Hand-over note: visit to the state purchasing office for technical colleges

The office is tendering for six-axis industrial robot arms for welding and handling cells in its training workshops. It expects about 300 a year under one framework contract. This is a middle-priced product: price counts in the award, and so does upkeep, because each college repairs its own equipment.

What they need:

- Payload 6 kg, with its centre up to 50 mm in front of the tool face and 50 mm off its axis.
- Reach 1,425 mm, from the first axis to the middle of the wrist.
- Repeatability ±0.1 mm, for weld seams.
- At least 200°/s on the three main axes, 380°/s on the next two and 550°/s on the last.
- At least 300° of turn about the foot, ±120° of wrist bend from straight, and 600° of turn at the tool.
- One shift a day of continuous cycles.
- Mass 150 kg, set by the colleges' lifting gear.

What it must fit:

- Existing floor plates and pedestals with a 360 mm square top, four M16 bolts on a 260 mm square and two 12 mm locating pins at (98, −140) and (−98, 140) from the centre. Connections may overhang at the rear.
- Tools to ISO 9409-1-40-4-M6.
- The colleges' wire feeder bracket, which takes four M6 screws on 80 × 50 mm. It needs eight control cores and compressed air on the arm; the air supply ends in a 3/8 taper thread.
- Separate control cabinets with 200 V servo outputs.

Workshops are dusty, with weld spatter and some splashing, so they ask for IP54.

Trainees will make mistakes. If a main axis is driven past its end at full speed, no casting may break, and whatever is spent must be replaceable on site with hand tools.

## Design

## Loads at full stretch

The links are 200 mm from axis 1 to the shoulder, 560 mm to the elbow, then 140 mm up and 650 mm forward to the wrist centre. Reach is 200 + 560 + √(140² + 650²) = 1,425 mm.

The tool face lies 105 mm from axis 5, so the payload's centre lies √(155² + 50²) = 163 mm from it. With estimated link masses, the shoulder holds 9.81 × (18 × 0.28 + 16 × 0.61 + 7 × 1.01 + 2.5 × 1.25 + 6 × 1.39) = 327 N m. The elbow holds about 104 N m.

At full reach, ±0.1 mm is only 0.24 arcminutes. A planetary gearbox with 3 arcminutes of play would give away 1.2 mm. I therefore use cycloidal reducers on the main axes and strain wave reducers in the wrist.

## Where the motors ride

| Choice | Taken | Rejected | Why |
|---|---|---|---|
| Elbow drive | on the elbow axis | at the shoulder, with a parallel rod | Moving 6.9 kg down saves 38 of 327 N m, but adds a rod and its joints |
| Wrist motors | crosswise in the forearm | behind the elbow, with nested shafts | Saves 6 of 104 N m, but needs concentric shafts over 440 mm long |
| Swivel motor | 85.5 mm beside the axis | on the axis | On the axis it blocks the cables' way |

The lower arm stands on one side only. The load then twists it, so it is a box casting with 8 mm walls.

## What each axis needs and gets

Rated torque is motor torque × ratio × 0.8 for the cycloidal drives and × 0.6 for axes 5 and 6. Axis 4 has 0.95 N m after its belt and loses 0.56 N m to the unit's drag: (0.95 − 0.56) × 50 × 0.85 = 16.6 N m, which I rate at 16.

| Axis | Holding load, N m | Rated / peak, N m | Speed | Motor speed / limit, rpm |
|---|---|---|---|---|
| 1 | none on a level floor | 400 / 1,150 | 230°/s | 4,020 / 5,000 |
| 2 | 327 | about 400 / 1,020 | 230°/s | 4,030 / 5,000 |
| 3 | 104 | 205 / 600 | 230°/s | 4,130 / 5,000 |
| 4 | about 10.2 | 16 / 90 | 430°/s | 5,570 / 6,000 |
| 5 | about 10.2 | 15 / 29 | 430°/s | 5,730 / 6,000 |
| 6 | 2.9 | 9.6 / 30 | 640°/s | 5,330 / 6,000 |

Axis 1 only accelerates. With about 50 kg m² at full reach, 400 N m brings it to speed in half a second. Every motor has a brake. The main bearings are part of the reducers on axes 1 to 5; axis 6 has its own crossed roller bearing.

## A fork for the wrist

The wrist body is at most 72 mm wide and swings in a 77 mm fork. Both wrist motors are 100 mm long and lie between side floors 102 mm apart. One belt drives the bend reducer in the far cheek. The other drives a shaft on axis 5, then mitre gears and the twist reducer. No cable crosses the last two axes, so the tool can turn 720°.

## Cables through the turning joints

The 34 mm harness rises through a tube on axis 1 with 36 mm clear at its bushes. It loops to the lower arm, climbs inside it, and swings in a second loop outside the elbow. A bent steel tube takes it past the arm. A clamped rubber sleeve at the tube's mouth ends the twist there, so none reaches a plug.

Four leads go on to the wrist motors through a 22 mm bore on axis 4. The eight user cores and the air hose end at the elbow, near the feeder's threads. All moving leads are torsion cable for 360° a metre.

## Stops that trainees can spend

- **Swivel.** A pin meets a soft steel bar, 14 × 26 mm. The bar yields at about 26 × 14² / 4 × 400 MPa / 26 mm ≈ 19.6 kN. Two M6 screws hold it. Its front end lies 11.5 mm under the turret's lip, so a flat 80 mm wide is milled into the lip on the robot's right. With the arm turned 90° to the right, this flat stands over the bar and clears its end by 2 mm, so the bar lifts straight up. Whether a bent bar jams in its slot is still to be tried.
- **Shoulder.** The arm meets a post with a 28 mm neck in soft S355. The neck nominally yields at 28³ / 6 × 355 MPa / 60 mm ≈ 22 kN, rising to an estimated 33 kN. At 147 mm from the axis, 33 kN puts 4.9 kN m into the base, or 4.9 / (2 × 0.26) = 9.4 kN a floor bolt. Whether the swivel reducer's bearings stand this moment is to be confirmed. The post screws out by its flats.
- **Elbow.** Two hard polyurethane blocks, one for each end and backed by cast lugs, take about 71 J a crash and spring back. The harder hit, 25 kN at 96 mm, sends about 1.3 kN m through the forearm's collar. Whether the roll reducer's bearing and M4 screws stand that must be worked out before release.

## Pieces at 300 a year

This number does not repay die-casting tools, but it does repay patterns.

| Pieces | Material | Process | What it asks of the shape |
|---|---|---|---|
| Base, swivel table, turret | ductile iron | sand cast, machined | 1.2 to 1.5° draft on base and turret, one core in each |
| Lower arm, elbow housing, forearm, forearm covers | aluminium A356 | sand cast, machined | even walls, openings for the cores |
| Wrist body, spline carrier, output housing, motor bracket | aluminium 6061-T6 | milled | few set-ups |
| Roll flange | aluminium 6061-T6 | turned, drilled | round, with drilled patterns |
| Tool flange, bevel shafts | 42CrMo4 | turned, ground | ground journals |
| Bevel hubs, flange nut, cable tube | C45 | turned | hubs also ground |
| Swivel gears | 16MnCr5 | hobbed, hardened | ground seats |
| Covers, plates, connector panel | steel sheet | laser | flat |
| Gaskets | NBR, foam | laser | foam on the unmachined face |
| Elbow blocks | polyurethane | milled | sunk screws |
| Stop post; stop bar | S355; C45 | turned; milled | left soft |

The turret is iron because the post's seat sees an estimated 210 MPa in a crash, too much for the cast aluminium. This costs mass.

Motors, reducers, belts, bearings, seals and connectors are bought.

## Building it and getting in again

1. The swivel reducer and table go under the turret, on two dowels and eight M10 screws. These hold 8 × 30 kN × 0.12 × 0.131 m = 3,770 N m by friction, against 19.6 kN × 0.157 m = 3,080 N m when the stop bar yields. What the dowels must take as the bar hardens is still to be calculated.
2. This unit goes onto the base. The swivel motor enters through a hatch in the roof.
3. The shoulder drive and lower arm follow, then the elbow housing with its drives, the forearm and the wrist.
4. Motor mounts slide to tension the belts: the roll belt's before the elbow goes on, the wrist belts' now.
5. The harness is drawn in lead by lead, and slit grommets close round it last, so one lead can be changed alone.

## Check against the brief

| Target | Verdict |
|---|---|
| 6 kg payload, one shift | Met on holding torque at every axis, but without the wire feeder: its mass is to be asked of the colleges, and the shoulder has 400 − 327 = 73 N m left for it; bearing life and motor heating to be confirmed |
| Reach 1,425 mm | Met |
| ±0.1 mm | To be tested |
| Speeds | Met by motor speed: 230, 430 and 640°/s |
| Turn, bend, tool turn | Met: 344°, ±135°, 720° |
| 150 kg | **Missed**: about 167 kg by estimate |
| 360 mm top, bolts and pins | Met: 320 mm foot, at most 172 mm from centre to a side screw's head; two round pin holes 342 mm apart could jam, so one is reamed and the other is a slot; their fit on the colleges' pins is to be tested |
| Tool face, feeder, cores, air, 200 V | Met: four M6 on a 40 mm circle, four M6 on 80 × 50 mm, eight cores, Rc 3/8 port, 200 V motors |
| IP54 | To be tested; several joints rely on liquid sealant |
| Crash without broken castings | To be tested; **missed** for the shoulder: forward, the arm strikes the floor or the pedestal's top; backward with the elbow raised, the elbow housing strikes the connector box before the post acts |
| Repair with hand tools | Met for post and blocks; to be tested for the bar, which may jam in its slot once bent |
| Cost | Not costed; price at 300 a year and upkeep are needed before the bid |

Weak spots that stay open (the office has yet to say whether software limits will do for the first two):

- The wrist axes have software limits only.
- With the elbow lowered, the forearm can strike the floor within the shoulder's travel. A post that prevented this would cost the reach, so the controller must limit it in each cell.
- Some heavy corners of the castings feed through thin walls and need chills or risers. The base's shoulders and the arm's lower hub are at the limit, so the first castings are to be sectioned.

## Too heavy to hoist, too late to stop

Neither change below is in the model that follows yet, and both hold up its release.

- **Mass.** Lifting gear meant for 150 kg could drop an arm of 167 kg. To lose 17 kg, the turret must be cast in A356, with the shoulder's posts on a bolted iron bracket; the saving and the crash stresses are to be worked out, and thicker walls may cost part of it.
- **Shoulder.** On a pedestal, a forward shoulder crash strikes the edge of the 360 mm top before the post acts: to meet the post, the arm would have to come within 168 mm of axis 1 at that height, and the top reaches out 180 mm; leaning back past 84° with the elbow raised, the elbow housing can reach the connector box. Each direction needs its own post, which stops the lower arm short of the floor in front and short of 84° behind, at the cost of shoulder travel, for which the brief sets no figure.

design.py (build123d, millimetres) builds the pieces and their assembly, and ends with product, the parts list, where each made piece names the folder of its shop programs. Its other words: bodies: what moves as one, the first standing still; joins: how the copies of a body hold; joints: a tree, each at 0 in the pose drawn; couples: gears, screws, belts and cables; cables: drawn only; order: each copy with the way it comes from, and how far; show: about six seconds of the product at work; stands: false if it is held, hung or bolted down; mounted: what a wall, door or bench holds; yearly: how many are made in a year; spec: the ratings, loads, sizes and flows of such a product; drives: what moves each axis; tools: tool points with their payload; unit: two parts of one bought reducer or screw. Part 1 of 5:

FILE: design.py
"""Six-axis industrial arm, 6 kg payload, 1,425 mm reach. X points forward, Y to the robot's left."""
import functools
import math
from typing import NamedTuple

from build123d import *


# ---- Axes and shop standards
SHOULDER_X, SHOULDER_Z = 200, 358.5
ARM_LENGTH, ROLL_OFFSET, FOREARM_LENGTH, FLANGE_DROP = 560, 140, 650, 105
DRAFT = 1.5  # degrees, on the sand castings
LEAD_IN, PLAY, PRESS = 0.5, 0.04, 0.02  # chamfer of every seat; what comes off a spigot; what comes off a dowel's hole
FIT_K5, FIT_M5, NIP = 0.005, 0.015, 0.04  # added to a bearing's journal, while its housing is H7; by how much a clamped ring is nipped
FIT_H6, END_FLOAT = 0.01, 0.5  # what comes off the pilots that centre the gears of axis 6; room behind a floating bearing
SEAL_LEAD = (1.8, 3.2)  # height and length of the cone that leads a shaft into a lip seal
KEYWAYS = {2: (1.2, 1), 3: (1.8, 1.4), 5: (3, 2.3), 6: (3.5, 2.8)}  # DIN 6885: depth in the shaft and in the hub
HEAVY_WASHER, HEAVY_WASHER_T = {8: (8.4, 21), 10: (10.5, 25)}, 4  # DIN 7349
GASKET, GASKET_GAP, FOAM, FOAM_GAP = 1, 0.85, 3, 2  # rubber and foam, as cut and as squeezed
SHEET = 2
PITCH = {3: 0.5, 4: 0.7, 5: 0.8, 6: 1, 8: 1.25, 10: 1.5, 12: 1.75, 16: 2}
CLEAR = {3: 3.4, 4: 4.5, 5: 5.5, 6: 6.6, 8: 9, 10: 11}
CAP_HEAD = {3: (5.5, 2.5), 4: (7, 3), 5: (8.5, 4), 6: (10, 5), 8: (13, 6), 10: (16, 8), 12: (18, 10), 16: (24, 14)}  # ISO 4762: head and key
BUTTON_HEAD = {3: (5.7, 1.65, 2), 4: (7.6, 2.2, 2.5), 5: (9.5, 2.75, 3)}  # ISO 7380: head, height and key

# ---- Base
FOOT, FOOT_R, FOOT_T, FOOT_BOLTS, FOOT_HOLE = 320, 32, 20, 260, 18.5
FOOT_CROWN, CROWN_INSET, CROWN_SLOPE = 4, 4, 65  # bevelled rise on the foot
LOCATING_HOLE, LOCATING_X, LOCATING_Y = 12, 98, 140
DRUM_R, DRUM_TOP, DRUM_WALL = 152, 106, 12
BOSS_W, BOSS_TOP, BOSS_PLUG_Z, BOSS_WAYS = 46, 72, 46, ("+X", "+Y", "-Y")
BOX_REAR, BOX_FRONT, BOX_HALF, BOX_TOP, BOX_WALL = -262, -140, 112, 154, 8
SWING_R, STOP_NOTCH = 166, (-183, 26, 124)  # front of the box; notch that the stop bar bends in: its rear, half width and floor
STOP_BAR, STOP_BAR_W, STOP_BAR_H, STOP_BUFFER = (-228, -150.5), 14, 26, (24, 24, 3)  # the bar's two ends, its section and its rubber faces
STOP_BOSS, STOP_BOSS_LOW = (-246, 22), 116  # holds the bar under the roof of the box: its rear and half width
RELIEF_W, RELIEF_H, CELLAR_R = 112, 6, 124  # what parts the underside into four pads
DECK_LOW, DECK_TOP, DECK_REAR = 38, 56, -116  # floor under reducer 1
SUMP, DRAIN_D, DRAIN_Z, DRAIN_ANGLE, DRAIN_RIB = (72, 2), 9, 44.5, 60, 20  # recess under reducer 1, and the way that its old grease leaves by
WELL_DRAIN, WELL_DRAIN_ANGLES = 10, (74, 106)  # let water out of the well round reducer 1
TUNNEL_HALF, TUNNEL_REAR, BOX_FLOOR = 55, -146, FOOT_T + BOX_WALL  # way of the harness from the box to the cellar
CELLAR_FACE, CELLAR_RIM, CELLAR_COVER_HALF = 8, 12, 66  # seat of the cover that closes the underside
PANEL_W, PANEL_H, PANEL_T, PANEL_Z, PANEL_RIM = 218, 129, 4, 86.5, 9

# ---- Swivel table and turret
TABLE_R, TABLE_LOW, TABLE_TOP = 148, 108, 157
LIP_R, LIP_T = 162, 11
LIP_BLEND = [(-156, 2), (-110, 14), (50, 14), (100, 2)]  # x and size of the blend from each side wall into the lip
DOG_D, DOG_L, DOG_Z = 16, 50, 144  # stop pin of axis 1, which ends level with the lip
TURRET_HALF, TURRET_REAR, TURRET_EDGE, TURRET_WALL, TURRET_FLOOR = 104, -176, 18, 8, 185
ROOF = [(-168, 287), (-20, 390), (176, 454)]
NECK = [(159, 150), (168, 218), (245, 275)]  # radius and height of the flare under the barrel
BARREL_R, BARREL_NEAR, BARREL_FAR, GUARD_R = 100, -106, 103, 86
GUARD_BOSS = (245, 7, -60)  # in the guard, under the motor: its angle, radius and end
SCOOP_END, SCOOP_DEPTH = 165, 21
SCOOPS = [(-120, 269, 356, 414), (-106, 251, 319, 350), (-98, 234, 267, 313)]  # tip x and z, then lower and upper edge at the barrel
HATCH = [(-140, 202, 14), (38, 202, 14), (38, 372, 14), (-30, 346, 60), (-140, 270, 14)]  # window in the far wall
HATCH_RIM, HATCH_FACE, TURRET_OUTLET = 13, 106, (10, 236)  # the harness leaves below where the arm comes in a crash
POST_AT, POST_BOSS, POST_WEB = (83.5, 268.5), (34, 80), 24  # stop of axis 2, met by the arm's edges at -92 and 168.5 degrees; radius and length of its boss; web from there to the barrel
POST_STUD, POST_RELIEF, POST_SHANK = (12, 13), (9.4, 3), (40, 45)  # diameter and length of its thread, of the undercut and of the shank that slips into the boss
POST_NECK, POST_FILLET, POST_ROOM = (28, 48), 3, (46, 22)  # the neck bends in a crash; the counterbore that it bends in
POST_BEAD, POST_RING, POST_HEAD, POST_FLATS = (42, 2), (40, 56, 20), (46, 6), 41  # its buffer ring (bore, diameter and length) lies between bead and head
ROOF_AT, ROOF_SLOPE, ROOF_WINDOW, ROOF_RIM = (-75, 362), 32.5, (166, 118, 8), 13  # window that motor 1 is lifted through
PIN_SLOT_TRAVEL = 2  # the base and the turret's foot each take one pin in a reamed hole and the other in a slot
FLANGE_GAP, TURRET_TIE_AT, TIE_POST_R = 2.5, (22, -10, 315), 9  # round the flange of motor 1; where a post holds the harness

# ---- Lower arm, from axis 2
ARM_IN, ARM_PART, ARM_OUT, ARM_EDGE, ARM_ROUND, ARM_WALL = 114, 126, 211, 11, 8, 8
HUB_R, HUB_FACE, TOP_HUB_R, TOP_HUB_FACE = 98.5, 105, 74.5, 79
HUB_COLLAR = (108, 110, 118)  # raised rim round the lower hub: its face, its radius, and where it has blended into the arm
BOW_FRONT, BOW_REAR = 2100, 600  # radii of the two edges; the front one passes the foot at the end of the shoulder's range
ARM_SLOPES = [(-110, 132), (42, ARM_OUT), (478, ARM_OUT), (556, 138), (645, 134.5)]  # z and y along the outer face
HUB_POCKETS, HUB_WEBS = [(0, 80, 143), (ARM_LENGTH, 56, 127)], (141, 117)  # z, radius and floor of the pockets round the hub screws, and where these bear
ARM_ROOM, ARM_RIBS, ARM_RIB_H, ARM_HARNESS_X = (92, 492), (215, 345), 14, 43
DUCT_LINE, DUCT_W, DUCT_RIM, DUCT_FACE = [(32, 130), (48, 275), (33, 415)], 58, 15, 213  # cable window in the outer face
ARM_OUTLET_Y, TOP_HUB_SPOT = 158, 110  # where the harness enters the pocket of the top hub, and the milled floor there
SPACER, SPACER_CIRCLE, GUIDE_PLATE = (5, 8, 70), 98, [(44, -42, 7), (22, 27, 16)]  # hold the harness on axis 3: thread, flats and length; corners of the plate
STOP_LUG, STOP_FACE, STOP_PAD_T = (-27, 0, -112, -80), 86, 15  # x and z from axis 3
LUG_WEB, BUMPER_BOSS = (-24, -4, -86, -62, 92), (44, 74, -71, -44, 98)  # from the top hub to the lug and to the bumper: x and z from axis 3, and their face
BUMPER_LUG = (28, 53, -113, -50, 88)  # runs from the top hub down the bumper's back and takes its thrust: x and z from axis 3, and its face
BUMPER, BUMPER_AT, BUMPER_SLANT, STOP_PAD = (34, 40, 27), (67, -95), 7, (20, 30)  # the slant lies flat on the side box at -83 degrees
ZERO_PAD = (102, 36, 134)  # pad on the lower hub: its face, half height and outer end

# ---- Elbow housing, from axis 3: x, underside, top, half width, lower and upper corner radius
ELBOW_ROWS = [(-125, 76, 208, 70, 18, 30), (-70, 60, 224, 76, 30, 56), (-5, 38, 235, 80, 44, 73), (45, 34, 230, 79, 56, 75),
              (95, 56, 219, 74, 68, 71), (150, 72, 208, 67, 64, 64), (180, 76, 204, 63.5, 60, 60)]
ELBOW_REAR, ELBOW_WALL, COLLAR_R, COLLAR_SEAM = -122, 7, 65, 190
ELBOW_BARREL_R, ELBOW_NEAR, ELBOW_FAR, ELBOW_GUARD_R, ELBOW_BLEND = 75, -94, 77, 60, 6
SIDE_BOX = [(46, 72), (180, 72), (180, 200), (128, 209), (-26, 209), (-26, 123), (46, 123)]  # holds motor 4 and meets the stop pads
SIDE_FACE, SIDE_WALL, SIDE_COVER_T = 100, 14, 3
SIDE_WINDOW, SIDE_COVER_FRONT = [(-16, 133), (144, 133), (144, 196), (128, 199), (-16, 199)], 178  # long enough for motor 4 to enter behind its belt
GUIDE_AT, GUIDE_D, GUIDE_WALL, GUIDE_FLANGE, GUIDE_BOLTS = (84, 102), 28, 1.5, (62, 40, 3), 48  # tube that takes the harness past the lower arm, where this never comes
GUIDE_STRAIGHTS, GUIDE_BEND, GUIDE_RISE = (42, 56, 42), 56, 50  # its run
GUIDE_BUSH, GUIDE_COLLAR, GUIDE_SLIP = (24, 32, 20, 3), (35, 3), 0.2  # over its inner end: bore, diameter, length and the round of the mouth; the collar that the flange shuts in; play
GUIDE_SLEEVE, SLEEVE_TAIL, SLEEVE_SLIT = (33, 16, 26), (26, 12), 0.5  # rubber on its mouth: diameter, length on the tube and on the harness; the end that eases the bend
CLIP_BAND, CLIP_WORM, CLIP_SQUEEZE = (9, 0.7), (9, 20), 0.6  # hose clips on the sleeve: width and thickness; diameter and length of the worm's housing
REAR_WINDOW, REAR_Z, REAR_RIM = (108, 102, 18), 141, 11
ACCESSORY_X, ACCESSORY_Z, ACCESSORY_HOLES = -5, 228, (80, 50)

# ---- Forearm, from the wrist centre: x, near side, far side, half height, near and far corner radius
FOREARM_ROWS = [(-440, -44.5, 44.5, 44, 42, 42), (-330, -44.5, 44.5, 44, 42, 42), (-290, -47, 46, 47, 39, 42), (-250, -56, 60, 58, 9, 18), (-232, -57, 67, 61, 6, 7),
                (-185, -57, 67, 65, 6, 6), (-110, -57, 67, 61, 6, 6), (-2, -57, 67, 48.5, 6, 6)]
FOREARM_WALL, NOSE_R, NEAR_FACE, FAR_FACE, FORK_HALF = 5.5, 48, -54, 64, 38.5
FORK_ROOT = [(-126, 70), (-66, 0)]
ROLL_FLANGE_T, FOREARM_FLANGE_R, FOREARM_FLANGE_T, FOREARM_PILOT = 16, 64.5, 8, 80
FOREARM_START = COLLAR_SEAM + 1 + ROLL_FLANGE_T - FOREARM_LENGTH
BELT_POCKET, POCKET_REAR, POCKET_HALF, POCKET_KNEE = 8, -231, 43, -120
MOTOR_WINDOW = (-228, -135, 27)
COVER_RIM, COVER_LAND, COVER_HIGH, COVER_WALL, COVER_SLOPE = 4, 10, 17, 3.5, 15
COVER_REAR, COVER_FRONT, COVER_HALF, COVER_WAIST, COVER_NOSE = -241, 35, 56, -90, 39

# ---- Wrist, from its centre, the flange down
WRIST_HALF, WRIST_DEEP, WRIST_TOP, WRIST_EDGE, WRIST_BEVEL = 35, 31, 50, 12, 4
SQUARE, SQUARE_CORNER, SQUARE_TOP, SQUARE_BOLTS = 72, 5, -44, 86
WRIST_FOOT, CARRIER_LOW, HOUSING_LIP, OUTPUT_R = -64, -70, -76, 35.5
OUTPUT_STEP = (70, -88)  # diameter and start of the barrel's slimmer end
FLANGE_D, FLANGE_PROUD, FLANGE_RECESS, FLANGE_BOLTS = 50, 6, 25, 40  # ISO 9409-1-40-4-M6, with two pin holes
FLANGE_SHOULDER, FLANGE_TOP, FLANGE_CUP, FLANGE_BEARING_Z = 55, -79, 45, -92
FLANGE_NUT, NUT_RELIEF, FLANGE_SHIM = (56, 54), (48.4, 1.5), (61, 0.2)  # diameter and flats; the thread's undercut; bore and thickness

# ---- Zero plates
ZERO_L, ZERO_W, ZERO_T, ZERO_HOLES, ZERO_MARK = 32, 14, 1.5, 18, 0.2
ZERO_GROOVE = 0.4  # depth of the marks of axis 6


# ---- Bought drives, with the main sizes of their class and plain insides
class Motor(NamedTuple):
    frame: float
    pilot: float
    bolts: float
    screw: int
    flange: float
    stator: float  # where stator, brake and encoder end, behind the flange face
    brake: float
    length: float
    cap: float
    tab: float  # how far the encoder's outlet reaches from the axis
    plug: float
    shaft: float
    shaft_length: float
    key: float
    end_screw: int


class Cycloid(NamedTuple):
    flange: float
    flange_t: float
    bolts: float
    screw: int
    body: float
    spigot: float
    back: float
    back_length: float
    front: float
    carrier: float
    output: float
    output_bolts: float
    output_screw: int
    gear: float
    ratio: float


class Gear(NamedTuple):
    module: float
    teeth: int
    width: float
    bore: float


class Pulley(NamedTuple):
    teeth: int
    face: float
    flange: float  # its diameter, or 0 if it has none
    hub: float
    length: float
    bore: float
    key: int
    screw: int
    open_end: bool = False  # it has a flange on the hub's side only


class Belt(NamedTuple):
    teeth: int
    width: float
    driver: int  # teeth of its two pulleys
    driven: int

    @property
    def radii(self):
        return [teeth * BELT_PITCH / (2 * math.pi) for teeth in (self.driver, self.driven)]

    @property
    def span(self):
        """From the middle of one pulley to the other."""
        small, large = self.radii
        free = (self.teeth * BELT_PITCH - math.pi * (small + large)) / 2
        return (free + math.sqrt(free ** 2 - 2 * (large - small) ** 2)) / 2

    @property
    def slant(self):
        """Of its straight runs, in radians."""
        return math.asin((self.radii[1] - self.radii[0]) / self.span)

    @property
    def turns(self):
        """How far each pulley stands turned, so that its grooves take the teeth."""
        start = math.pi / 2 + self.slant
        return [math.degrees(start - self.span * math.cos(self.slant) / self.radii[0]), math.degrees(start)]


LARGE_MOTOR = Motor(110, 95, 130, 8, 13, 88, 122, 150, 88, 78, 15, 19, 35, 6, 6)
ELBOW_MOTOR = Motor(80, 70, 90, 6, 8, 68, 96, 118, 68, 54, 11, 16, 30, 5, 5)
ROLL_MOTOR = Motor(60, 50, 70, 5, 6, 52, 90, 110, 54, 40, 8, 14, 30, 5, 5)
SMALL_MOTOR = Motor(40, 30, 46, 4, 5, 54, 82, 100, 37, 26, 6, 8, 20, 3, 3)
MOTOR_PILOT_H, MOTOR_RING, CASE_SCREWS = 2.5, 54, 16  # the O-ring seals on the end of the pilot
SHOULDER_RV = Cycloid(159, 20, 148, 6, 135, 9.5, 112, 23.5, 37, 112, 42, 84, 10, 32, 105)
ELBOW_RV = Cycloid(133, 18, 123, 5, 113, 7.5, 78, 22, 35, 94, 40, 66, 8, 28, 107.66)
SHOULDER_SEAT, SHOULDER_MOTOR_Y, ELBOW_SEAT, ELBOW_MOTOR_Y = 84, 48, 64, 32
# Hollow cycloidal reducer of axis 1, from its carrier face
SWIVEL_SEAT, SWIVEL_CARRIER, SWIVEL_BODY, SWIVEL_FLANGE, SWIVEL_FLANGE_T, SWIVEL_LENGTH = 52, 140, 182, 222, 20, 68
SWIVEL_BORE, SWIVEL_INPUT, SWIVEL_INPUT_BOLTS, SWIVEL_OUTPUT_BOLTS, SWIVEL_CASE_BOLTS, SWIVEL_RATIO = 54, 96, 82, 116, 204, 32.54
CENTRE_GEAR, SWIVEL_PINION, GEAR_Z, BACKLASH = Gear(1.5, 87, 12, 52), Gear(1.5, 27, 13, LARGE_MOTOR.shaft), 122, 0.1
GEAR_PILOT, INPUT_GEAR_END = (60, 2.5), 20
SWIVEL_MOTOR_X = -CENTRE_GEAR.module * (CENTRE_GEAR.teeth + SWIVEL_PINION.teeth) / 2
GEAR_BEARING, GEAR_BEARING_Z = (60, 78, 10), 136.5
TUBE_D, TUBE_BODY, TUBE_BORE, TUBE_TOP, TUBE_PRESS, TUBE_SEAL = 48, 50, 40, 163, 0.07, (48, 62, 7)
TUBE_BUSH = (36, 44, 3, 12)  # at both ends of the cable tube: bore, the diameter and height of its collar, and its shank
PINION_HUB = (34, 15, 5)  # diameter, length and set screw
# Hollow strain wave unit of axis 4, from its seat
ROLL_SEAT, ROLL_BODY, ROLL_DEPTH, ROLL_FLANGE, ROLL_BOLTS, ROLL_OUT_Z, ROLL_OUTPUT, ROLL_OUTPUT_BOLTS = 172, 90, 27.5, 115, 102, 21, 76, 57
ROLL_LENGTH, ROLL_BORE, ROLL_SHAFT, ROLL_INPUT, ROLL_INPUT_BOLTS, WAVE_RATIO = 55.5, 29, 35, 42, 35.5, 50
ROLL_MOTOR_X, ROLL_MOTOR_ANGLE = 111, 28
ROLL_CASE_T, ROLL_RECESS, ROLL_TUBE_T = 10, 2, 3
ROLL_INPUT_X = ROLL_SEAT + ROLL_OUT_Z + 1 - ROLL_LENGTH
ROLL_TUBE, ROLL_TUBE_BORE, ROLL_TUBE_FLANGE, ROLL_TUBE_LENGTH = 27, 22, 45, 100
BRACKET_T, BRACKET_TILT, BRACKET_TRAVEL = 8, 45, 4.5  # the seat is tilted, so that the foot slides within 17 degrees of the pulleys' line of centres
BRACKET_FOOT, BRACKET_FOOT_AT = (26, 55), (12, 35.5)  # its width and length; from the motor's axis to its underside, and along that to its middle
BRACKET_EAR = [(48.5, 10), (48.5, 22), (40, 30)]  # corners of the plate round the root of the foot
BRACKET_SLOTS, BRACKET_DOWEL, BRACKET_FORKS = (10.5, 45), (5, 12, 9), 20  # spacing and height of the slots; the dowels' diameter, length and depth; their spacing
BRACKET_POCKET, ROLL_MOTOR_BACK = (30, 43, 46), 14  # the seat's length, width and depth; how far behind its place the motor goes in
BRACKET_WASHER = (5.3, 10, 1)  # ISO 7089
# Flat strain wave unit of axis 5, from its seat
BEND_SEAT, BEND_BODY, BEND_FLANGE, BEND_FLANGE_T, BEND_BOLTS, BEND_OUTPUT, BEND_OUT_Z, BEND_OUTPUT_BOLTS = 51, 60, 74, 7, 67, 44, 19, 20
BEND_RATIO = 80
PIVOT_BEARING, SHAFT_BEARING, FLANGE_BEARING, FLANGE_SEAL = (45, 58, 7), (8, 19, 6), (50, 66, 8), (55, 63, 5)
# Cup-type strain wave set of axis 6, size 17
SPLINE_D, SPLINE_W, SPLINE_BOLTS, SPLINE_Z, CUP_D, CUP_DEPTH, CUP_BOSS, CUP_BOSS_T, CUP_BORE, CUP_BOLTS = 60, 6.5, 54, -65.6, 43, 21.4, 27.2, 3.6, 10, 19
# Mitre gears, their hubs and shafts, measured from the wrist centre
MITRE, MITRE_BACK, MITRE_HUB = Gear(1.25, 20, 6, 8), 23, 17
BEVEL_PILOT, BEVEL_START, BEVEL_END, BEVEL_FLANGE, BEVEL_BOLTS, BEVEL_SHAFT, BEVEL_COLLAR = 28, 26, 48, 50, 36.5, (11, 65), 11
SHAFT_KEY, SHAFT_KEY_L, SHAFT_KEYS, WAVE_START = 2, 10, (17, 58.5), 52  # the keys' middles, and where the wave generator begins
# HTD 3M belts. In the wrist only the motor's pulley has flanges, so that the belt slips off the other; on axis 4 each pulley has one, on opposite sides
BELT_BACK, BELT_LAND, BELT_TOOTH, PULLEY_GROOVE = 0.8, 0.38, (1.7, 1.15), (2, 1.28)  # from the pitch line; width and depth
BELT_PITCH, PULLEY_GAP = 3, 4.5
WRIST_PULLEY, ROLL_PULLEY = Pulley(24, 7, 26, 18, 15, SMALL_MOTOR.shaft, SMALL_MOTOR.key, 3), Pulley(36, 11, 39, 26, 21, ROLL_MOTOR.shaft, ROLL_MOTOR.key, 4, True)
PLAIN_PULLEY = WRIST_PULLEY._replace(flange=0, key=SHAFT_KEY)
BEND_BELT, TWIST_BELT = (Belt(teeth, 6, WRIST_PULLEY.teeth, PLAIN_PULLEY.teeth) for teeth in (130, 160))
ROLL_BELT, HOLLOW_PULLEY_FLANGE, HOLLOW_PULLEY_RECESS = Belt(84, 9, ROLL_PULLEY.teeth, 56), 58, (44, 4)  # the screws of the hollow pulley lie sunk
PLATE_W, PLATE_H, PLATE_T, PLATE_SLOTS, PLATE_TRAVEL = 43, 82, 4, (24, 68), 4
BEND_MOTOR_X, TWIST_MOTOR_X = -BEND_BELT.span, -TWIST_BELT.span
# Connectors, as y and z from the middle of the panel; housings of sizes 16B, 10B and 3A: length, screw spacing, cut-out
POWER_AT, SIGNAL_AT, USER_AT, AIR_AT, EARTH_AT, BOARD_AT = (-71, 0), (-13, 0), (48, 30), (81, 26), (20, 40), (50, -24)
POWER_PLUG, SIGNAL_PLUG, PLUG_W, PLUG_SCREWS, PLUG_CUT, USER_CUT, USER_SCREWS, AIR_HOLE = (113, 103, 86), (93, 83, 66), 43, 32, 35, 22, 30, 15
PLUG_FLANGE, PLUG_HIGH, PLUG_INSERT, AIR_SHANK, AIR_PORT = 4, 29, 10, 16, 16.662  # the port is Rc 3/8
REAR_USER, REAR_AIR, REAR_TIE = (-24, 22), (24, 26), (-5, -36)  # on the elbow's rear cover
GROMMET_HOLE, GROMMET_BORE, GROMMET_D, GROMMET_LIP, GUIDE_BORE = 35, 22, 43, 2.2, 28
BUNG_HOLE, BUNG_L, BUNG_BACK, BUNG_SQUEEZE = 36, 14, 38, 0.15  # where a motor's cables enter its guard, that far behind its flange
POWER_CABLES, ENCODER_CABLE = {LARGE_MOTOR: 8, ELBOW_MOTOR: 6.5, ROLL_MOTOR: 5, SMALL_MOTOR: 5}, 4.5
BOARD_L, BOARD_W, BOARD_T, BOARD_HOLES, BOARD_PLUG, BOARD_PIN, STANDOFF, STANDOFF_HOLE = 72, 46, 1.6, (64, 38), (-20, 12), 1.25, 8, 4.2
CELL_AT, CELL_PEG, CELL_PEGS = (0, -4), 2.65, (48, -14.5)  # holder of the AA cell: its middle, the holes of its pegs, their distance and slant
TRUNK_D, BRANCH_D, TWIG_D, TIE_W, TIE_T, TIE_EYE = 34, 24, 12, 4.8, 1.5, 7  # the harness in the base, in the arm and to the wrist; its ties, and their eye's distance from it
TERMINAL_T, LOCK_WASHER_T = 0.8, 0.6
O_RING, O_RING_DEPTH, O_RING_W = 2, 1.6, 2.7  # cord and groove
RUNNING = 0.1  # between the fixed and the turning parts of a bought unit


# ---- Helpers
def polar(radius, angle):
    return radius * math.cos(math.radians(angle)), radius * math.sin(math.radians(angle))


def ring_of(circle, count, start=0, centre=(0, 0)):
    """Points on a bolt circle of that diameter."""
    return [(centre[0] + u, centre[1] + v) for u, v in (polar(circle / 2, start + 360 * k / count) for k in range(count))]


def grid_of(across, along, centre=(0, 0)):
    """The corners of a rectangle, or the ends of a line."""
    return [(centre[0] + u, centre[1] + v) for u in sorted({-across / 2, across / 2}) for v in sorted({-along / 2, along / 2})]


def mirrored(points):
    return [(u, side * v) for u, v in points for side in ((1, -1) if v else (1,))]


def lean(height):
    return height * math.tan(math.radians(DRAFT))


def way_of(way):
    return Vector(*[float(way[0] + "1") * (axis == way[1]) for axis in "XYZ"])


def facing(way, level, at=(0, 0)):
    """The plane that looks along way ("+X" to "-Z") at that level; at gives its origin in the two other axes."""
    origin = list(at)
    origin.insert("XYZ".index(way[1]), level)
    return Plane(tuple(origin), (0, 1, 0) if way[1] == "X" else (1, 0, 0), way_of(way))


def side_plane(y=0):
    """Sketch plane with the robot's X and Z as its axes; it looks toward -Y."""
    return facing("-Y", y)


def turned(corners, plane=Plane.XY):
    """A body of revolution about the plane's normal, from corners (radius, height)."""
    with BuildPart() as part:
        with BuildSketch(Plane(plane.origin, plane.x_dir, -plane.y_dir)):
            Polygon(*corners, align=None)
        revolve(axis=Axis(plane.origin, plane.z_dir))
    return part.part


def stepped(start, steps, bore=0):
    """Corners of a shaft or sleeve from its steps (diameter, end), with a lead-in at both ends."""
    edge = 0.3
    corners = [(bore / 2, start), (steps[0][0] / 2 - edge, start), (steps[0][0] / 2, start + edge)]
    for (d, end), (following, _) in zip(steps, steps[1:]):
        corners += [(d / 2, end), (following / 2, end)]
    d, end = steps[-1]
    return corners + [(d / 2, end - edge), (d / 2 - edge, end), (bore / 2, end)]


def rounded_outline(corners):
    """A face through corners (u, v, radius)."""
    with BuildSketch() as outline:
        Polygon(*[c[:2] for c in corners], align=None)
        for u, v, radius in corners:
            if radius:
                fillet(outline.vertices().sort_by_distance((u, v))[0], radius)
    face = outline.sketch.face()
    return face if face.normal_at().Z > 0 else -face


def grown(face, amount):
    """The face with its outline moved outward."""
    wider = Face(face.outer_wire().offset_2d(amount))
    return wider if wider.normal_at().Z > 0 else -wider


def even(rows, count):
    """Rows at even steps along X, on curves that pass through the given ones and never overshoot them."""
    rates = [[(v - u) / (b[0] - a[0]) for u, v in zip(a, b)] for a, b in zip(rows, rows[1:])]
    slopes = [rates[0], *([2 * p * q / (p + q) if p * q > 0 else 0 for p, q in zip(a, b)] for a, b in zip(rates, rates[1:])), rates[-1]]
    for i in range(count):
        x = rows[0][0] + (rows[-1][0] - rows[0][0]) * i / (count - 1)
        k = max(j for j in range(len(rows) - 1) if rows[j][0] <= x)
        h = rows[k + 1][0] - rows[k][0]
        t = (x - rows[k][0]) / h
        yield [(1 + 2 * t) * (1 - t) ** 2 * a + t * (1 - t) ** 2 * h * p + t * t * (3 - 2 * t) * b + t * t * (t - 1) * h * q
               for a, b, p, q in zip(rows[k], rows[k + 1], slopes[k], slopes[k + 1])]


def lofted(rows, across, count, wall=0):
    """A smooth body along X through rounded sections that lean in from the parting, or the room inside its wall."""
    sections = []
    for x, start, end, half, r0, r1 in even(rows, count):
        start, end, half, r0, r1 = start + wall, end - wall, half - wall, max(r0 - wall, 4), max(r1 - wall, 4)
        a, b = start + lean(half), end - lean(half)
        outline = rounded_outline([(start, 0, 0), (a, -half, r0), (b, -half, r1), (end, 0, 0), (b, half, r1), (a, half, r0)])
        sections.append(Plane((x, 0, 0), across, (1, 0, 0)) * outline.outer_wire())
    return Solid.make_loft(sections)


def between(edges, axis, low, high):
    """The edges that lie wholly within that stretch of an axis."""
    k = "XYZ".index(axis)
    return [e for e in edges if low <= tuple(e.bounding_box().min)[k] and tuple(e.bounding_box().max)[k] <= high]


def creases(part, inward=True, least=12):
    """The edges where two faces of a part meet at an inside (or outside) corner."""
    faces = {}
    for face in part.faces():
        for edge in face.edges():
            faces.setdefault(edge, []).append(face)
    found = []
    for edge, pair in faces.items():
        if len(pair) == 2:
            point = edge.position_at(0.5)
            a, b = (face.normal_at(point) for face in pair)
            if a.get_angle(b) > least and part.is_inside(point + (a - b).normalized() * 0.3) == inward:
                found.append(edge)
    return found


class Holes(NamedTuple):
    """A pattern of holes in the face that looks along way. depth: of full thread or diameter; sink: a counterbore's diameter and depth."""
    way: str
    level: float
    points: list
    d: float
    depth: float
    kind: str = "drill"  # or "tap", "ream"
    through: bool = False
    sink: tuple = (0, 0)
    fine: float = 0  # pitch of a fine thread

    @property
    def pitch(self):
        return self.fine or PITCH[self.d]

    @property
    def core(self):
        return round((self.d - self.pitch) * 20) / 20 if self.kind == "tap" else self.d

    @property
    def drilled(self):
        return self.depth + (0 if self.through else 2.5 * self.pitch if self.kind == "tap" else 0)

    def places(self, above=0):
        """Where the screws' heads bear, that far above the face or the counterbore's floor."""
        return [facing(self.way, self.level, point).offset(above - self.sink[1]).location for point in self.points]

    def cutter(self):
        corners = [(0, 1), *([(self.sink[0] / 2, 1), (self.sink[0] / 2, -self.sink[1])] if self.sink[0] else [])]
        corners += [(self.d / 2, -self.sink[1] if self.sink[0] else 1), (self.d / 2, -self.depth - self.through)]
        if self.drilled > self.depth:
            corners += [(self.core / 2, -self.depth), (self.core / 2, -self.drilled)]
        shape = turned([*corners, (0, corners[-1][1])])
        return [facing(self.way, self.level, point).location * shape for point in self.points]

    def threads(self):
        return [{"male": False, "d": self.d, "pitch": self.pitch, "from": place.position, "to": place.position - way_of(self.way) * self.depth} for place in self.places()]


class Seat(NamedTuple):
    """A stepped bore in the face that looks along way. steps: diameter and the level of its floor; fits: the diameters that are H7, with a lead-in."""
    way: str
    level: float
    at: tuple
    steps: list
    fits: tuple = ()

    def depths(self):
        return [(d, abs(floor - self.level)) for d, floor in self.steps]

    def cutter(self):
        corners, top = [(0, 0)], 0
        for d, depth in self.depths():
            corners += [(d / 2 + LEAD_IN, -top), (d / 2, -top - LEAD_IN)] if d in self.fits else [(d / 2, -top)]
            corners.append((d / 2, -depth))
            top = depth
        return [turned([(0, 1), (corners[1][0], 1), *corners[1:], (0, -top)], facing(self.way, self.level, self.at))]


class Flat(NamedTuple):
    """A milled face that looks along way: its middle and size in the two other axes, and how much metal may stand above it."""
    way: str
    level: float
    at: tuple
    size: tuple
    stock: float = 6
    flank: str = ""  # the axis of a 10 mm mill that cuts it with its flank
    corner: float = 5.5

    def cutter(self):
        plane = facing(self.way, self.level, self.at)
        with BuildPart() as block:
            with BuildSketch(plane):
                Rectangle(*self.size) if self.flank else RectangleRounded(*self.size, self.corner)
            extrude(amount=self.stock)
            if self.flank:
                fillet(block.edges().filter_by(plane).filter_by(getattr(Axis, self.flank)).group_by(Axis(plane.origin, plane.z_dir))[0], 5)
        return [block.part]


class PinSlot(NamedTuple):
    """A slot with a lead-in for one of two dowels, in the face that looks along way. It points toward the other; travel: between the centres of its ends."""
    way: str
    level: float
    at: tuple
    toward: tuple
    width: float
    travel: float
    depth: float

    def outline(self, wider=0):
        plane = facing(self.way, self.level, self.at)
        aim = plane.to_local_coords(facing(self.way, self.level, self.toward).origin)
        with BuildSketch(plane) as outline:
            SlotCenterToCenter(self.travel, self.width + 2 * wider, rotation=math.degrees(math.atan2(aim.Y, aim.X)))
        return outline.sketch.face()

    def cutter(self):
        with BuildPart() as slot:
            extrude(self.outline(), -self.depth)
            extrude(self.outline(LEAD_IN), -LEAD_IN, taper=45)
        return [slot.part]


def machine(*features, frame=Pos()):
    """Cuts holes, seats and flats from the part that is being built; frame: of features on a slanted face."""
    for feature in features:
        add([frame * cutter for cutter in feature.cutter()], mode=Mode.SUBTRACT)


def zero_holes(way, level, at, along, depth=6, through=False):
    """The two threads of a zero plate, whose length runs along the first (0) or second (1) axis of its face."""
    return Holes(way, level, grid_of(ZERO_HOLES * (1 - along), ZERO_HOLES * along, at), 3, depth, "tap", through)


def motor_ring_step(level, inward):
    """The step in the floor of a motor's seat that holds its O-ring."""
    return MOTOR_RING + 2 * O_RING, level + inward * (MOTOR_PILOT_H + O_RING_DEPTH)


def motor_holes(motor, way, level, at, depth, through=False):
    return Holes(way, level, ring_of(motor.bolts, 4, 45, at), motor.screw, depth, "tap", through)


# ---- Machined features, piece by piece
AXIS_2, AXIS_3, AXIS_4 = (SHOULDER_X, SHOULDER_Z), (0, ARM_LENGTH), (0, ROLL_OFFSET)
ROLL_MOTOR_AT = ring_of(2 * ROLL_BELT.span, 1, ROLL_MOTOR_ANGLE, AXIS_4)[0]

FOOT_SPOTS = Holes("+Z", FOOT_T + FOOT_CROWN, grid_of(FOOT_BOLTS, FOOT_BOLTS), 30, FOOT_CROWN + 1)
FOOT_HOLES = Holes("-Z", 0, FOOT_SPOTS.points, FOOT_HOLE, FOOT_T, through=True)
FOOT_PINS = [(LOCATING_X, -LOCATING_Y), (-LOCATING_X, LOCATING_Y)]
FOOT_PIN_HOLE = Holes("-Z", 0, FOOT_PINS[:1], LOCATING_HOLE, FOOT_SPOTS.level, "ream", True)
FOOT_PIN_SLOT = PinSlot("-Z", 0, *FOOT_PINS[::-1], LOCATING_HOLE + PLAY, PIN_SLOT_TRAVEL, FOOT_SPOTS.level + 1)
SUMP_FLOOR = SWIVEL_SEAT - SUMP[1]
DECK_SEAT = Seat("+Z", DECK_TOP, (0, 0), [(SWIVEL_CARRIER, SWIVEL_SEAT), (SUMP[0], SUMP_FLOOR), (TUBE_D, DECK_LOW)], (SWIVEL_CARRIER, TUBE_D))
DECK_SPOTS = Holes("-Z", DECK_LOW, ring_of(SWIVEL_OUTPUT_BOLTS, 9), 18, 2)
DECK_HOLES = Holes("-Z", DECK_LOW + 2, DECK_SPOTS.points, CLEAR[10], SWIVEL_SEAT - DECK_LOW - 2, through=True)
DRAIN_FRAME, WELL_DRAIN_FRAMES = Rot(0, 0, DRAIN_ANGLE), [Rot(0, 0, angle) for angle in WELL_DRAIN_ANGLES]
SUMP_HOLE = Holes("+Z", SUMP_FLOOR, [polar(SUMP[0] / 2 - 5, DRAIN_ANGLE)], DRAIN_D, SUMP_FLOOR - DRAIN_Z + DRAIN_D / 2 + 0.5)
DECK_DRAIN = Holes("+X", DRUM_R + 2, [(0, DRAIN_Z)], 10, 12, "tap", fine=1)
DECK_PASSAGE = Holes("+X", DECK_DRAIN.level, DECK_DRAIN.points, DRAIN_D, DECK_DRAIN.level - SUMP[0] / 2 + 5)
WELL_DRAIN_HOLE = Holes("+X", DECK_DRAIN.level, [(0, DECK_TOP + WELL_DRAIN / 2 + 0.5)], WELL_DRAIN, DRUM_WALL + 10, through=True)
STOP_SLOT = Flat("+Z", BOX_TOP - STOP_BAR_H, ((STOP_BAR[0] + STOP_NOTCH[0]) / 2, 0), (STOP_NOTCH[0] - STOP_BAR[0] + 14, STOP_BAR_W + 0.1), STOP_BAR_H + 1)
STOP_SLOT_HOLES = Holes("+Z", STOP_SLOT.level, grid_of(25, 0, STOP_SLOT.at), 6, STOP_SLOT.level - STOP_BOSS_LOW, "tap", True)
STOP_BAR_HOLES = Holes("+Z", BOX_TOP, STOP_SLOT_HOLES.points, CLEAR[6], STOP_BAR_H, through=True, sink=(11, 7))
TRUNK_TIE_HOLE = Holes("+Z", BOX_FLOOR, [(-192, TRUNK_D / 2 + TIE_EYE)], 5, BOX_WALL + 1.5, "tap", True)
BASE_BOND_SPOT = Holes("-X", STOP_BOSS[0], [(STOP_BAR_W, STOP_BOSS_LOW + 8)], 20, 2)  # left bare, as is the one in the lower arm
BASE_BOND_HOLE = Holes("-X", BASE_BOND_SPOT.level + BASE_BOND_SPOT.depth, BASE_BOND_SPOT.points, 5, 10, "tap")
CELLAR_HOLES = Holes("-Z", CELLAR_FACE, mirrored([*[polar(CELLAR_R + CELLAR_RIM / 2, angle) for angle in (0, 40, 80, 120)], (-125, 72), (TUNNEL_REAR - CELLAR_RIM / 2, 30)]), 4, 6.5, "tap")
BOSS_FLATS = [Flat(way, int(way[0] + "1") * FOOT / 2, (0, BOSS_TOP / 2), (BOSS_W + 24, BOSS_TOP + 14)) for way in BOSS_WAYS]
BOSS_HOLES = [Holes(flat.way, flat.level, [(0, BOSS_PLUG_Z)], 12, 19, "tap") for flat in BOSS_FLATS]
PANEL_FLAT = Flat("-X", BOX_REAR, (0, PANEL_Z), (PANEL_W + 30, PANEL_H + 16), 10)
PANEL_BOLTS = [*grid_of(PANEL_W - 12, PANEL_H - 30), *grid_of(84, PANEL_H - PANEL_RIM - 1)]
PANEL_HOLES = Holes("-X", BOX_REAR, [(y, PANEL_Z + z) for y, z in PANEL_BOLTS], 4, 8, "tap")
EARTH_HOLE = Holes("+Z", BOX_TOP, [(-230, -40)], 8, BOX_WALL, "tap", True)
BASE_ZERO_FLAT = Flat("-Y", 1 - DRUM_R, (0, DRUM_TOP - 6), (60, 24))
BASE_ZERO = zero_holes("-Y", BASE_ZERO_FLAT.level, (0, DRUM_TOP - 8), 0)

GEAR_BEARING_END = GEAR_BEARING_Z + GEAR_BEARING[2] + END_FLOAT
TABLE_SEAT = Seat("-Z", TABLE_LOW, (0, 0), [(SWIVEL_BODY, GEAR_Z - 1), (140, GEAR_BEARING_Z), (GEAR_BEARING[1], GEAR_BEARING_END), (72, GEAR_BEARING_END + 1),
                                            (CENTRE_GEAR.bore, TABLE_TOP)], (SWIVEL_BODY, GEAR_BEARING[1]))
TABLE_SEAL_SEAT = Seat("+Z", TABLE_TOP, (0, 0), [(TUBE_SEAL[1], TABLE_TOP - TUBE_SEAL[2])], (TUBE_SEAL[1],))
TABLE_MOTOR_SEAT = Seat("+Z", TABLE_TOP, (SWIVEL_MOTOR_X, 0), [(LARGE_MOTOR.pilot, TABLE_TOP - 3), motor_ring_step(TABLE_TOP, -1), (48, GEAR_Z - 1.5)], (LARGE_MOTOR.pilot,))
TABLE_MOTOR_HOLES = motor_holes(LARGE_MOTOR, "+Z", TABLE_TOP, (SWIVEL_MOTOR_X, 0), 14)
TABLE_CASE_HOLES = Holes("-Z", TABLE_LOW, ring_of(SWIVEL_CASE_BOLTS, 8, 22.5), 10, 23, "tap")
TURRET_BOLTS = mirrored([polar(131, angle) for angle in (15, 42, 136, 147)])
TABLE_HOLES = Holes("-Z", TABLE_LOW, TURRET_BOLTS, CLEAR[10], TABLE_TOP - TABLE_LOW, through=True, sink=(18, 11))
TURRET_PINS = [polar(131, 28), polar(118, -135)]
TABLE_PINS = Holes("+Z", TABLE_TOP, TURRET_PINS, 8 - PRESS, 12, "ream")
TABLE_ZERO_FLAT = Flat("-Y", 1 - TABLE_R, (0, TABLE_LOW + 6), (60, 24))
TABLE_ZERO = zero_holes("-Y", TABLE_ZERO_FLAT.level, (0, TABLE_LOW + 8), 0)
TABLE_GREASE = Holes("+Y", TABLE_R, [(0, GEAR_Z + 7)], 10, 12, "tap", fine=1)
TABLE_PASSAGE = Holes("+Y", TABLE_R, TABLE_GREASE.points, 8, TABLE_R - 69, through=True)
DOG_HOLE = Holes("+X", TABLE_R, [(0, DOG_Z)], DOG_D - PRESS, TABLE_R + DOG_L - LIP_R, "ream")

TURRET_HOLES = Holes("-Z", TABLE_TOP, TURRET_BOLTS, 10, 20, "tap")
TURRET_PIN_HOLE = Holes("-Z", TABLE_TOP, TURRET_PINS[1:], 8, 14, "ream")
TURRET_PIN_SLOT = PinSlot("-Z", TABLE_TOP, *TURRET_PINS, TURRET_PIN_HOLE.d + PLAY, PIN_SLOT_TRAVEL, TURRET_PIN_HOLE.depth)
LIP_FLAT = Flat("-Y", -TABLE_R - 0.5, (0, TABLE_TOP + LIP_T / 2), (80, LIP_T + 24), LIP_R - TABLE_R + 1)  # stands over the stop bar at -90 degrees, so that a bent one lifts out
POST_FLOOR = HATCH_FACE - POST_ROOM[1] - POST_SHANK[1]
POST_SEAT = Seat("+Y", HATCH_FACE, POST_AT, [(POST_ROOM[0], HATCH_FACE - POST_ROOM[1]), (POST_SHANK[0], POST_FLOOR)], POST_SHANK[:1])
POST_THREAD = Holes("+Y", POST_FLOOR, [POST_AT], *POST_STUD, "tap", True)
POST_RING_Z = POST_SHANK[1] + POST_NECK[1] + POST_BEAD[1]
POST_END = POST_RING_Z + POST_RING[2] + POST_HEAD[1]
POST_SPANNER_FLATS = [Flat(way, int(way[0] + "1") * POST_FLATS / 2, (0, POST_END - 1), (POST_HEAD[0], 2 * POST_HEAD[1]), 3) for way in ("+X", "-X")]
TURRET_TIE_HOLE = Holes("+Y", TURRET_TIE_AT[1] - TRUNK_D / 2 - TIE_T, [(TURRET_TIE_AT[0] - TRUNK_D / 2 - TIE_EYE, TURRET_TIE_AT[2])], 5, 10, "tap")
ROOF_LAND = Pos(ROOF_AT[0], 0, ROOF_AT[1]) * Rot(0, -ROOF_SLOPE, 0)
ROOF_HOLES = Holes("+Z", 0, [*grid_of(ROOF_WINDOW[0] + ROOF_RIM, 64), *grid_of(130, ROOF_WINDOW[1] + ROOF_RIM), *grid_of(0, ROOF_WINDOW[1] + ROOF_RIM)], 4, 7.5, "tap")
BARREL_FACE = Seat("+Y", HATCH_FACE, AXIS_2, [(2 * BARREL_R + 4, BARREL_FAR)])
SHOULDER_BORE = Seat("+Y", BARREL_FAR, AXIS_2, [(SHOULDER_RV.flange + 3, SHOULDER_SEAT), (SHOULDER_RV.body, SHOULDER_SEAT - 10), (SHOULDER_RV.back + 2, SHOULDER_SEAT - 24),
                                                (42, SHOULDER_MOTOR_Y)], (SHOULDER_RV.body,))
SHOULDER_CASE_HOLES = Holes("+Y", SHOULDER_SEAT, ring_of(SHOULDER_RV.bolts, CASE_SCREWS, 0, AXIS_2), SHOULDER_RV.screw, 12, "tap")
SHOULDER_MOTOR_SEAT = Seat("-Y", SHOULDER_MOTOR_Y - 3, AXIS_2, [(154, SHOULDER_MOTOR_Y), (LARGE_MOTOR.pilot, SHOULDER_MOTOR_Y + 3), motor_ring_step(SHOULDER_MOTOR_Y, 1)], (LARGE_MOTOR.pilot,))
SHOULDER_MOTOR_HOLES = motor_holes(LARGE_MOTOR, "-Y", SHOULDER_MOTOR_Y, AXIS_2, 14)
HATCH_HOLES = Holes("+Y", HATCH_FACE, [(-132, 196), (-50, 195.5), (30, 196), (44.5, 285), (36, 368.5), (-50, 339.5), (-142, 274)], 4, 6, "tap")
TURRET_ZERO_FLAT = Flat("+X", SHOULDER_X + 96, (62, SHOULDER_Z), (96, 80))
TURRET_ZERO = zero_holes("+X", TURRET_ZERO_FLAT.level, (BARREL_FAR - 8, SHOULDER_Z), 1)
SHOULDER_GREASE_SPOT = Holes("+Z", SHOULDER_Z + BARREL_R, [(SHOULDER_X + 14, SHOULDER_SEAT - 18)], 18, 7)
SHOULDER_GREASE = Holes("+Z", SHOULDER_GREASE_SPOT.level - SHOULDER_GREASE_SPOT.depth, SHOULDER_GREASE_SPOT.points, 10, 10, "tap", fine=1)
SHOULDER_PASSAGE = Holes("+Z", SHOULDER_GREASE.level, SHOULDER_GREASE.points, 6, 41, through=True)

HUB_BORE = Seat("-Y", HUB_FACE, (0, 0), [(SHOULDER_RV.flange + 3, SHOULDER_SEAT + 28), (SHOULDER_RV.body + 2, SHOULDER_SEAT + SHOULDER_RV.front + 1),
                                         (SHOULDER_RV.carrier, SHOULDER_SEAT + SHOULDER_RV.output)], (SHOULDER_RV.carrier,))
TOP_HUB_BORE = Seat("-Y", TOP_HUB_FACE, AXIS_3, [(ELBOW_RV.flange + 2, ELBOW_SEAT + 25), (ELBOW_RV.body + 2, ELBOW_SEAT + ELBOW_RV.front + 1),
                                                 (ELBOW_RV.carrier, ELBOW_SEAT + ELBOW_RV.output)], (ELBOW_RV.carrier,))
HUB_SPOTS = [Seat("+Y", floor + 8, (0, z), [(d, web)])
             for (z, _, floor), web, d in zip(HUB_POCKETS, HUB_WEBS, (SHOULDER_RV.output_bolts + HEAVY_WASHER[SHOULDER_RV.output_screw][1] + 3, TOP_HUB_SPOT))]
HUB_HOLES = [Holes("+Y", spot.steps[0][1], ring_of(rv.output_bolts, 9, 0, spot.at), CLEAR[rv.output_screw], spot.steps[0][1] - bore.steps[-1][1], through=True)
             for spot, bore, rv in zip(HUB_SPOTS, (HUB_BORE, TOP_HUB_BORE), (SHOULDER_RV, ELBOW_RV))]
HUB_DRAINS = [Holes("+Y", holes.level, [spot.at], 10, holes.depth, "tap", True, fine=1) for holes, spot in zip(HUB_HOLES, HUB_SPOTS)]
SPACER_POINTS = ring_of(SPACER_CIRCLE, 4, 45)[2:]
SPACER_HOLES = Holes("+Y", HUB_WEBS[1], [(x, ARM_LENGTH + z) for x, z in SPACER_POINTS], SPACER[0], 10, "tap")
SPACER_THREAD, SPACER_STUD = Holes("+Z", SPACER[2], [(0, 0)], SPACER[0], 10, "tap"), 8
DUCT_HOLES = Holes("+Y", DUCT_FACE, [(25, 94), (73, 150), (0, 166), (85, 275), (11, 275), (74, 395), (1, 380), (25, 451)], 4, 8, "tap")
ARM_TIE_HOLES = Holes("+Y", ARM_IN + ARM_WALL + ARM_RIB_H + 1, [(ARM_HARNESS_X + BRANCH_D / 2 + TIE_EYE, z) for z in ARM_RIBS], 5, 10, "tap")
ARM_BOND_SPOT = Holes("+Y", ARM_TIE_HOLES.level, [(ARM_TIE_HOLES.points[0][0] + 2, sum(ARM_RIBS) / 2)], 18, 2)

ARM_BOND_HOLE = ARM_TIE_HOLES._replace(level=ARM_BOND_SPOT.level - ARM_BOND_SPOT.depth, points=ARM_BOND_SPOT.points)
GATE_FLAT = Flat("-Z", 2 - HUB_R, (0, ARM_PART), (60, 60))  # where the runner is cut off
BUMPER_MIDDLE, BUMPER_MARGIN = (BUMPER_AT[0], ARM_LENGTH + BUMPER_AT[1]), 5
BUMPER_FLAT = Flat("-Y", ARM_IN + 1, (BUMPER_MIDDLE[0] + BUMPER_MARGIN / 2, BUMPER_MIDDLE[1]), (BUMPER[0] + BUMPER_MARGIN, BUMPER[1] + BUMPER_MARGIN), BUMPER[2] + 1)  # its rear wall is the lug's face
BUMPER_HOLE = Holes("-Y", BUMPER_FLAT.level, [(BUMPER_MIDDLE[0], BUMPER_MIDDLE[1] + 8)], 8, 16, "tap")
STOP_FLAT = Flat("-X", STOP_LUG[0] + 1, (STOP_FACE + 9, ARM_LENGTH + (STOP_LUG[2] + STOP_LUG[3]) / 2), (30, 48), 4)
STOP_HOLES = Holes("-X", STOP_FLAT.level, grid_of(0, 16, (STOP_FACE + 11, STOP_FLAT.at[1])), 4, 10, "tap")
ARM_ZERO_FLATS = [Flat("+X", ZERO_PAD[0], (HUB_FACE + 15, 0), (40, 2 * ZERO_PAD[1] + 12), flank="Y"), Flat("+X", 71.5, (TOP_HUB_FACE + 6, ARM_LENGTH), (24, 56))]
ARM_ZEROS = [zero_holes("+X", ZERO_PAD[0], (HUB_FACE + 8, 0), 1), zero_holes("+X", ARM_ZERO_FLATS[1].level, (TOP_HUB_FACE + 7.5, ARM_LENGTH), 1, 5, True)]

ELBOW_BARREL_FACE = Seat("+Y", ELBOW_FAR + 4, (0, 0), [(2 * ELBOW_BARREL_R + 3, ELBOW_FAR)])
ELBOW_BORE = Seat("+Y", ELBOW_FAR, (0, 0), [(ELBOW_RV.flange + 2, ELBOW_SEAT), (ELBOW_RV.body, ELBOW_SEAT - 8), (ELBOW_RV.back + 2, ELBOW_SEAT - 23), (38, ELBOW_MOTOR_Y)], (ELBOW_RV.body,))
ELBOW_CASE_HOLES = Holes("+Y", ELBOW_SEAT, ring_of(ELBOW_RV.bolts, CASE_SCREWS), ELBOW_RV.screw, 14, "tap")
ELBOW_MOTOR_SEAT = Seat("-Y", ELBOW_MOTOR_Y - 3, (0, 0), [(110, ELBOW_MOTOR_Y), (ELBOW_MOTOR.pilot, ELBOW_MOTOR_Y + 3), motor_ring_step(ELBOW_MOTOR_Y, 1)], (ELBOW_MOTOR.pilot,))
ELBOW_MOTOR_HOLES = motor_holes(ELBOW_MOTOR, "-Y", ELBOW_MOTOR_Y, (0, 0), 14)
ROLL_BORE_SEAT = Seat("+X", COLLAR_SEAM, AXIS_4, [(ROLL_FLANGE + 2, ROLL_SEAT), (ROLL_BODY, ROLL_SEAT - ROLL_DEPTH - 1)], (ROLL_BODY,))
ROLL_CASE_HOLES = Holes("+X", ROLL_SEAT, ring_of(ROLL_BOLTS, 12, 15, AXIS_4), 4, 13, "tap")
SIDE_HOLES = Holes("+Y", SIDE_FACE, [*[(x, z) for x in (-14, 55, 124) for z in (SIDE_WINDOW[0][1] - 5, SIDE_WINDOW[-1][1] + 5)], (SIDE_COVER_FRONT - 5, 166)], 4, 10, "tap")
BRACKET_FRAME = Rot(-BRACKET_TILT, 0, 0)
_, BRACKET_SEAT, BRACKET_MIDDLE = (BRACKET_FRAME.inverse() * Pos(0, *ROLL_MOTOR_AT)).position + Vector(0, *BRACKET_FOOT_AT)
BRACKET_AT = (ROLL_MOTOR_X + BRACKET_SLOTS[1], BRACKET_MIDDLE)
BRACKET_HOLES = Holes("+Y", BRACKET_SEAT, grid_of(BRACKET_SLOTS[0], 0, BRACKET_AT), 5, 13, "tap")
BRACKET_PINS = Holes("+Y", BRACKET_SEAT, grid_of(0, BRACKET_FORKS, BRACKET_AT), BRACKET_DOWEL[0] - PRESS, BRACKET_DOWEL[2], "ream")
BRACKET_FLAT = Flat("+Y", BRACKET_SEAT, (ROLL_MOTOR_X + BRACKET_FOOT[1] + 1 - BRACKET_POCKET[0] / 2, BRACKET_MIDDLE), BRACKET_POCKET[:2], BRACKET_POCKET[2], corner=7.5)
GUIDE_SEAT = Seat("+Y", SIDE_FACE, GUIDE_AT, [(GUIDE_COLLAR[0] + GUIDE_SLIP, SIDE_FACE - GUIDE_COLLAR[1]), (GUIDE_BUSH[1] + GUIDE_SLIP, SIDE_FACE - SIDE_WALL - 1)])
GUIDE_HOLES = Holes("+Y", SIDE_FACE, grid_of(GUIDE_BOLTS, 0, GUIDE_AT), 5, SIDE_WALL, "tap", True)
REAR_HOLES = Holes("-X", ELBOW_REAR, [*grid_of(REAR_WINDOW[0] + REAR_RIM, 60, (0, REAR_Z)), *grid_of(56, REAR_WINDOW[1] + REAR_RIM, (0, REAR_Z))], 4, 9, "tap")
BOX_FRONT_FLAT = Flat("+X", SIDE_BOX[1][0] - 1, (90, 104), (34, 76), 5)
GREASE_CAP_HOLE = Holes("+X", BOX_FRONT_FLAT.level, [(86, 122)], 12, 14, "tap", fine=1.5)
GREASE_CAP_PASSAGE = Holes("+X", BOX_FRONT_FLAT.level, GREASE_CAP_HOLE.points, 8, 38)
BOX_SCREW_HOLE = Holes("+X", BOX_FRONT_FLAT.level, [(92, 82)], 6, 12, "tap")
ACCESSORY_FLAT = Flat("+Z", ACCESSORY_Z, (ACCESSORY_X, 0), (ACCESSORY_HOLES[0] + 70, ACCESSORY_HOLES[1] + 46), 12)
ACCESSORY_THREADS = Holes("+Z", ACCESSORY_Z, grid_of(*ACCESSORY_HOLES, ACCESSORY_FLAT.at), 6, 12, "tap")
ELBOW_ZERO_FLATS = [Flat("+X", 71.5, (ELBOW_FAR - 6, 0), (24, 56)), Flat("-Y", 2.5 - COLLAR_R, (COLLAR_SEAM - 6, ROLL_OFFSET), (24, 56))]
ELBOW_ZEROS = [zero_holes("+X", ELBOW_ZERO_FLATS[0].level, (ELBOW_FAR - 7.5, 0), 1, 5, True), zero_holes("-Y", ELBOW_ZERO_FLATS[1].level, (COLLAR_SEAM - 8, ROLL_OFFSET), 1, 5, True)]
ELBOW_GREASE_SPOT = Holes("-Z", -ELBOW_BARREL_R, [(12, ELBOW_SEAT - 16)], 18, 7)
ELBOW_GREASE = Holes("-Z", ELBOW_GREASE_SPOT.level + ELBOW_GREASE_SPOT.depth, ELBOW_GREASE_SPOT.points, 10, 10, "tap", fine=1)
ELBOW_PASSAGE = Holes("-Z", ELBOW_GREASE.level, ELBOW_GREASE.points, 6, 34, through=True)

# Roll flange: along its own Z, from its rear face
FOREARM_BOLTS, ROLL_PILOT_H = ring_of(112, 8, 22.5), 3
ROLL_FLANGE_FRONT = ROLL_FLANGE_T + ROLL_PILOT_H
ROLL_FLANGE_HOLES = Holes("+Z", ROLL_FLANGE_FRONT, ring_of(ROLL_OUTPUT_BOLTS, 12), CLEAR[4], ROLL_FLANGE_FRONT - 2, through=True, sink=(8, 7))
ROLL_FLANGE_THREADS = Holes("+Z", ROLL_FLANGE_T, FOREARM_BOLTS, 5, ROLL_FLANGE_T, "tap", True)
ROLL_TUBE_HOLES = Holes("+Z", ROLL_FLANGE_FRONT, ring_of(37, 3), 3, 7, "tap")
ROLL_ZERO_FLAT = Flat("-X", 2.5 - COLLAR_R, (0, ROLL_FLANGE_T / 2), (50, ROLL_FLANGE_T + 14))
ROLL_ZERO = zero_holes("-X", ROLL_ZERO_FLAT.level, ROLL_ZERO_FLAT.at, 0)

NEAR_FLOOR, FAR_FLOOR = NEAR_FACE + BELT_POCKET, FAR_FACE - BELT_POCKET
FOREARM_SEAT = Seat("-X", FOREARM_START, (0, 0), [(FOREARM_PILOT, FOREARM_START + ROLL_PILOT_H + 1)], (FOREARM_PILOT,))
FOREARM_HOLES = Holes("-X", FOREARM_START, FOREARM_BOLTS, CLEAR[5], FOREARM_FLANGE_T, through=True)
COLLAR_SEAT_R = 50  # the screws' heads bear outside this radius
PIVOT_SEAT = Seat("-Y", NEAR_FLOOR, (0, 0), [(PIVOT_BEARING[1], 2 - FORK_HALF)], (PIVOT_BEARING[1],))
BEND_BORE = Seat("+Y", FAR_FLOOR, (0, 0), [(BEND_FLANGE + 1, BEND_SEAT), (BEND_BODY, FORK_HALF - 2)], (BEND_BODY,))
BEND_CASE_HOLES = Holes("+Y", BEND_SEAT, ring_of(BEND_BOLTS, 8, 22.5), 3, 10, "tap")
PLATE_HOLES = [Holes(way, floor, grid_of(*PLATE_SLOTS, (x, 0)), 4, BELT_POCKET, "tap", True) for way, floor, x in (("-Y", NEAR_FLOOR, TWIST_MOTOR_X), ("+Y", FAR_FLOOR, BEND_MOTOR_X))]
NEAR_COVER_HOLES = Holes("-Y", NEAR_FACE, mirrored([(-222, 50.5), (COVER_WAIST, 49.5), (17, 35)]), 4, 9, "tap")
FAR_COVER_HOLES = Holes("+Y", FAR_FACE, mirrored([(-222, 50.5), (-112, 50.5), (-10, 43.5), (43, 0)]), 4, 9, "tap")
FOREARM_TIE_HOLE = Holes("+Y", FAR_FLOOR, [(-216, 34)], CLEAR[5], BELT_POCKET, through=True)
NOSE_ZERO_FLAT = Flat("+X", NOSE_R - 3, ((NEAR_FACE - FORK_HALF) / 2, 0), (32, 50))
NOSE_ZERO = zero_holes("+X", NOSE_ZERO_FLAT.level, NOSE_ZERO_FLAT.at, 1)
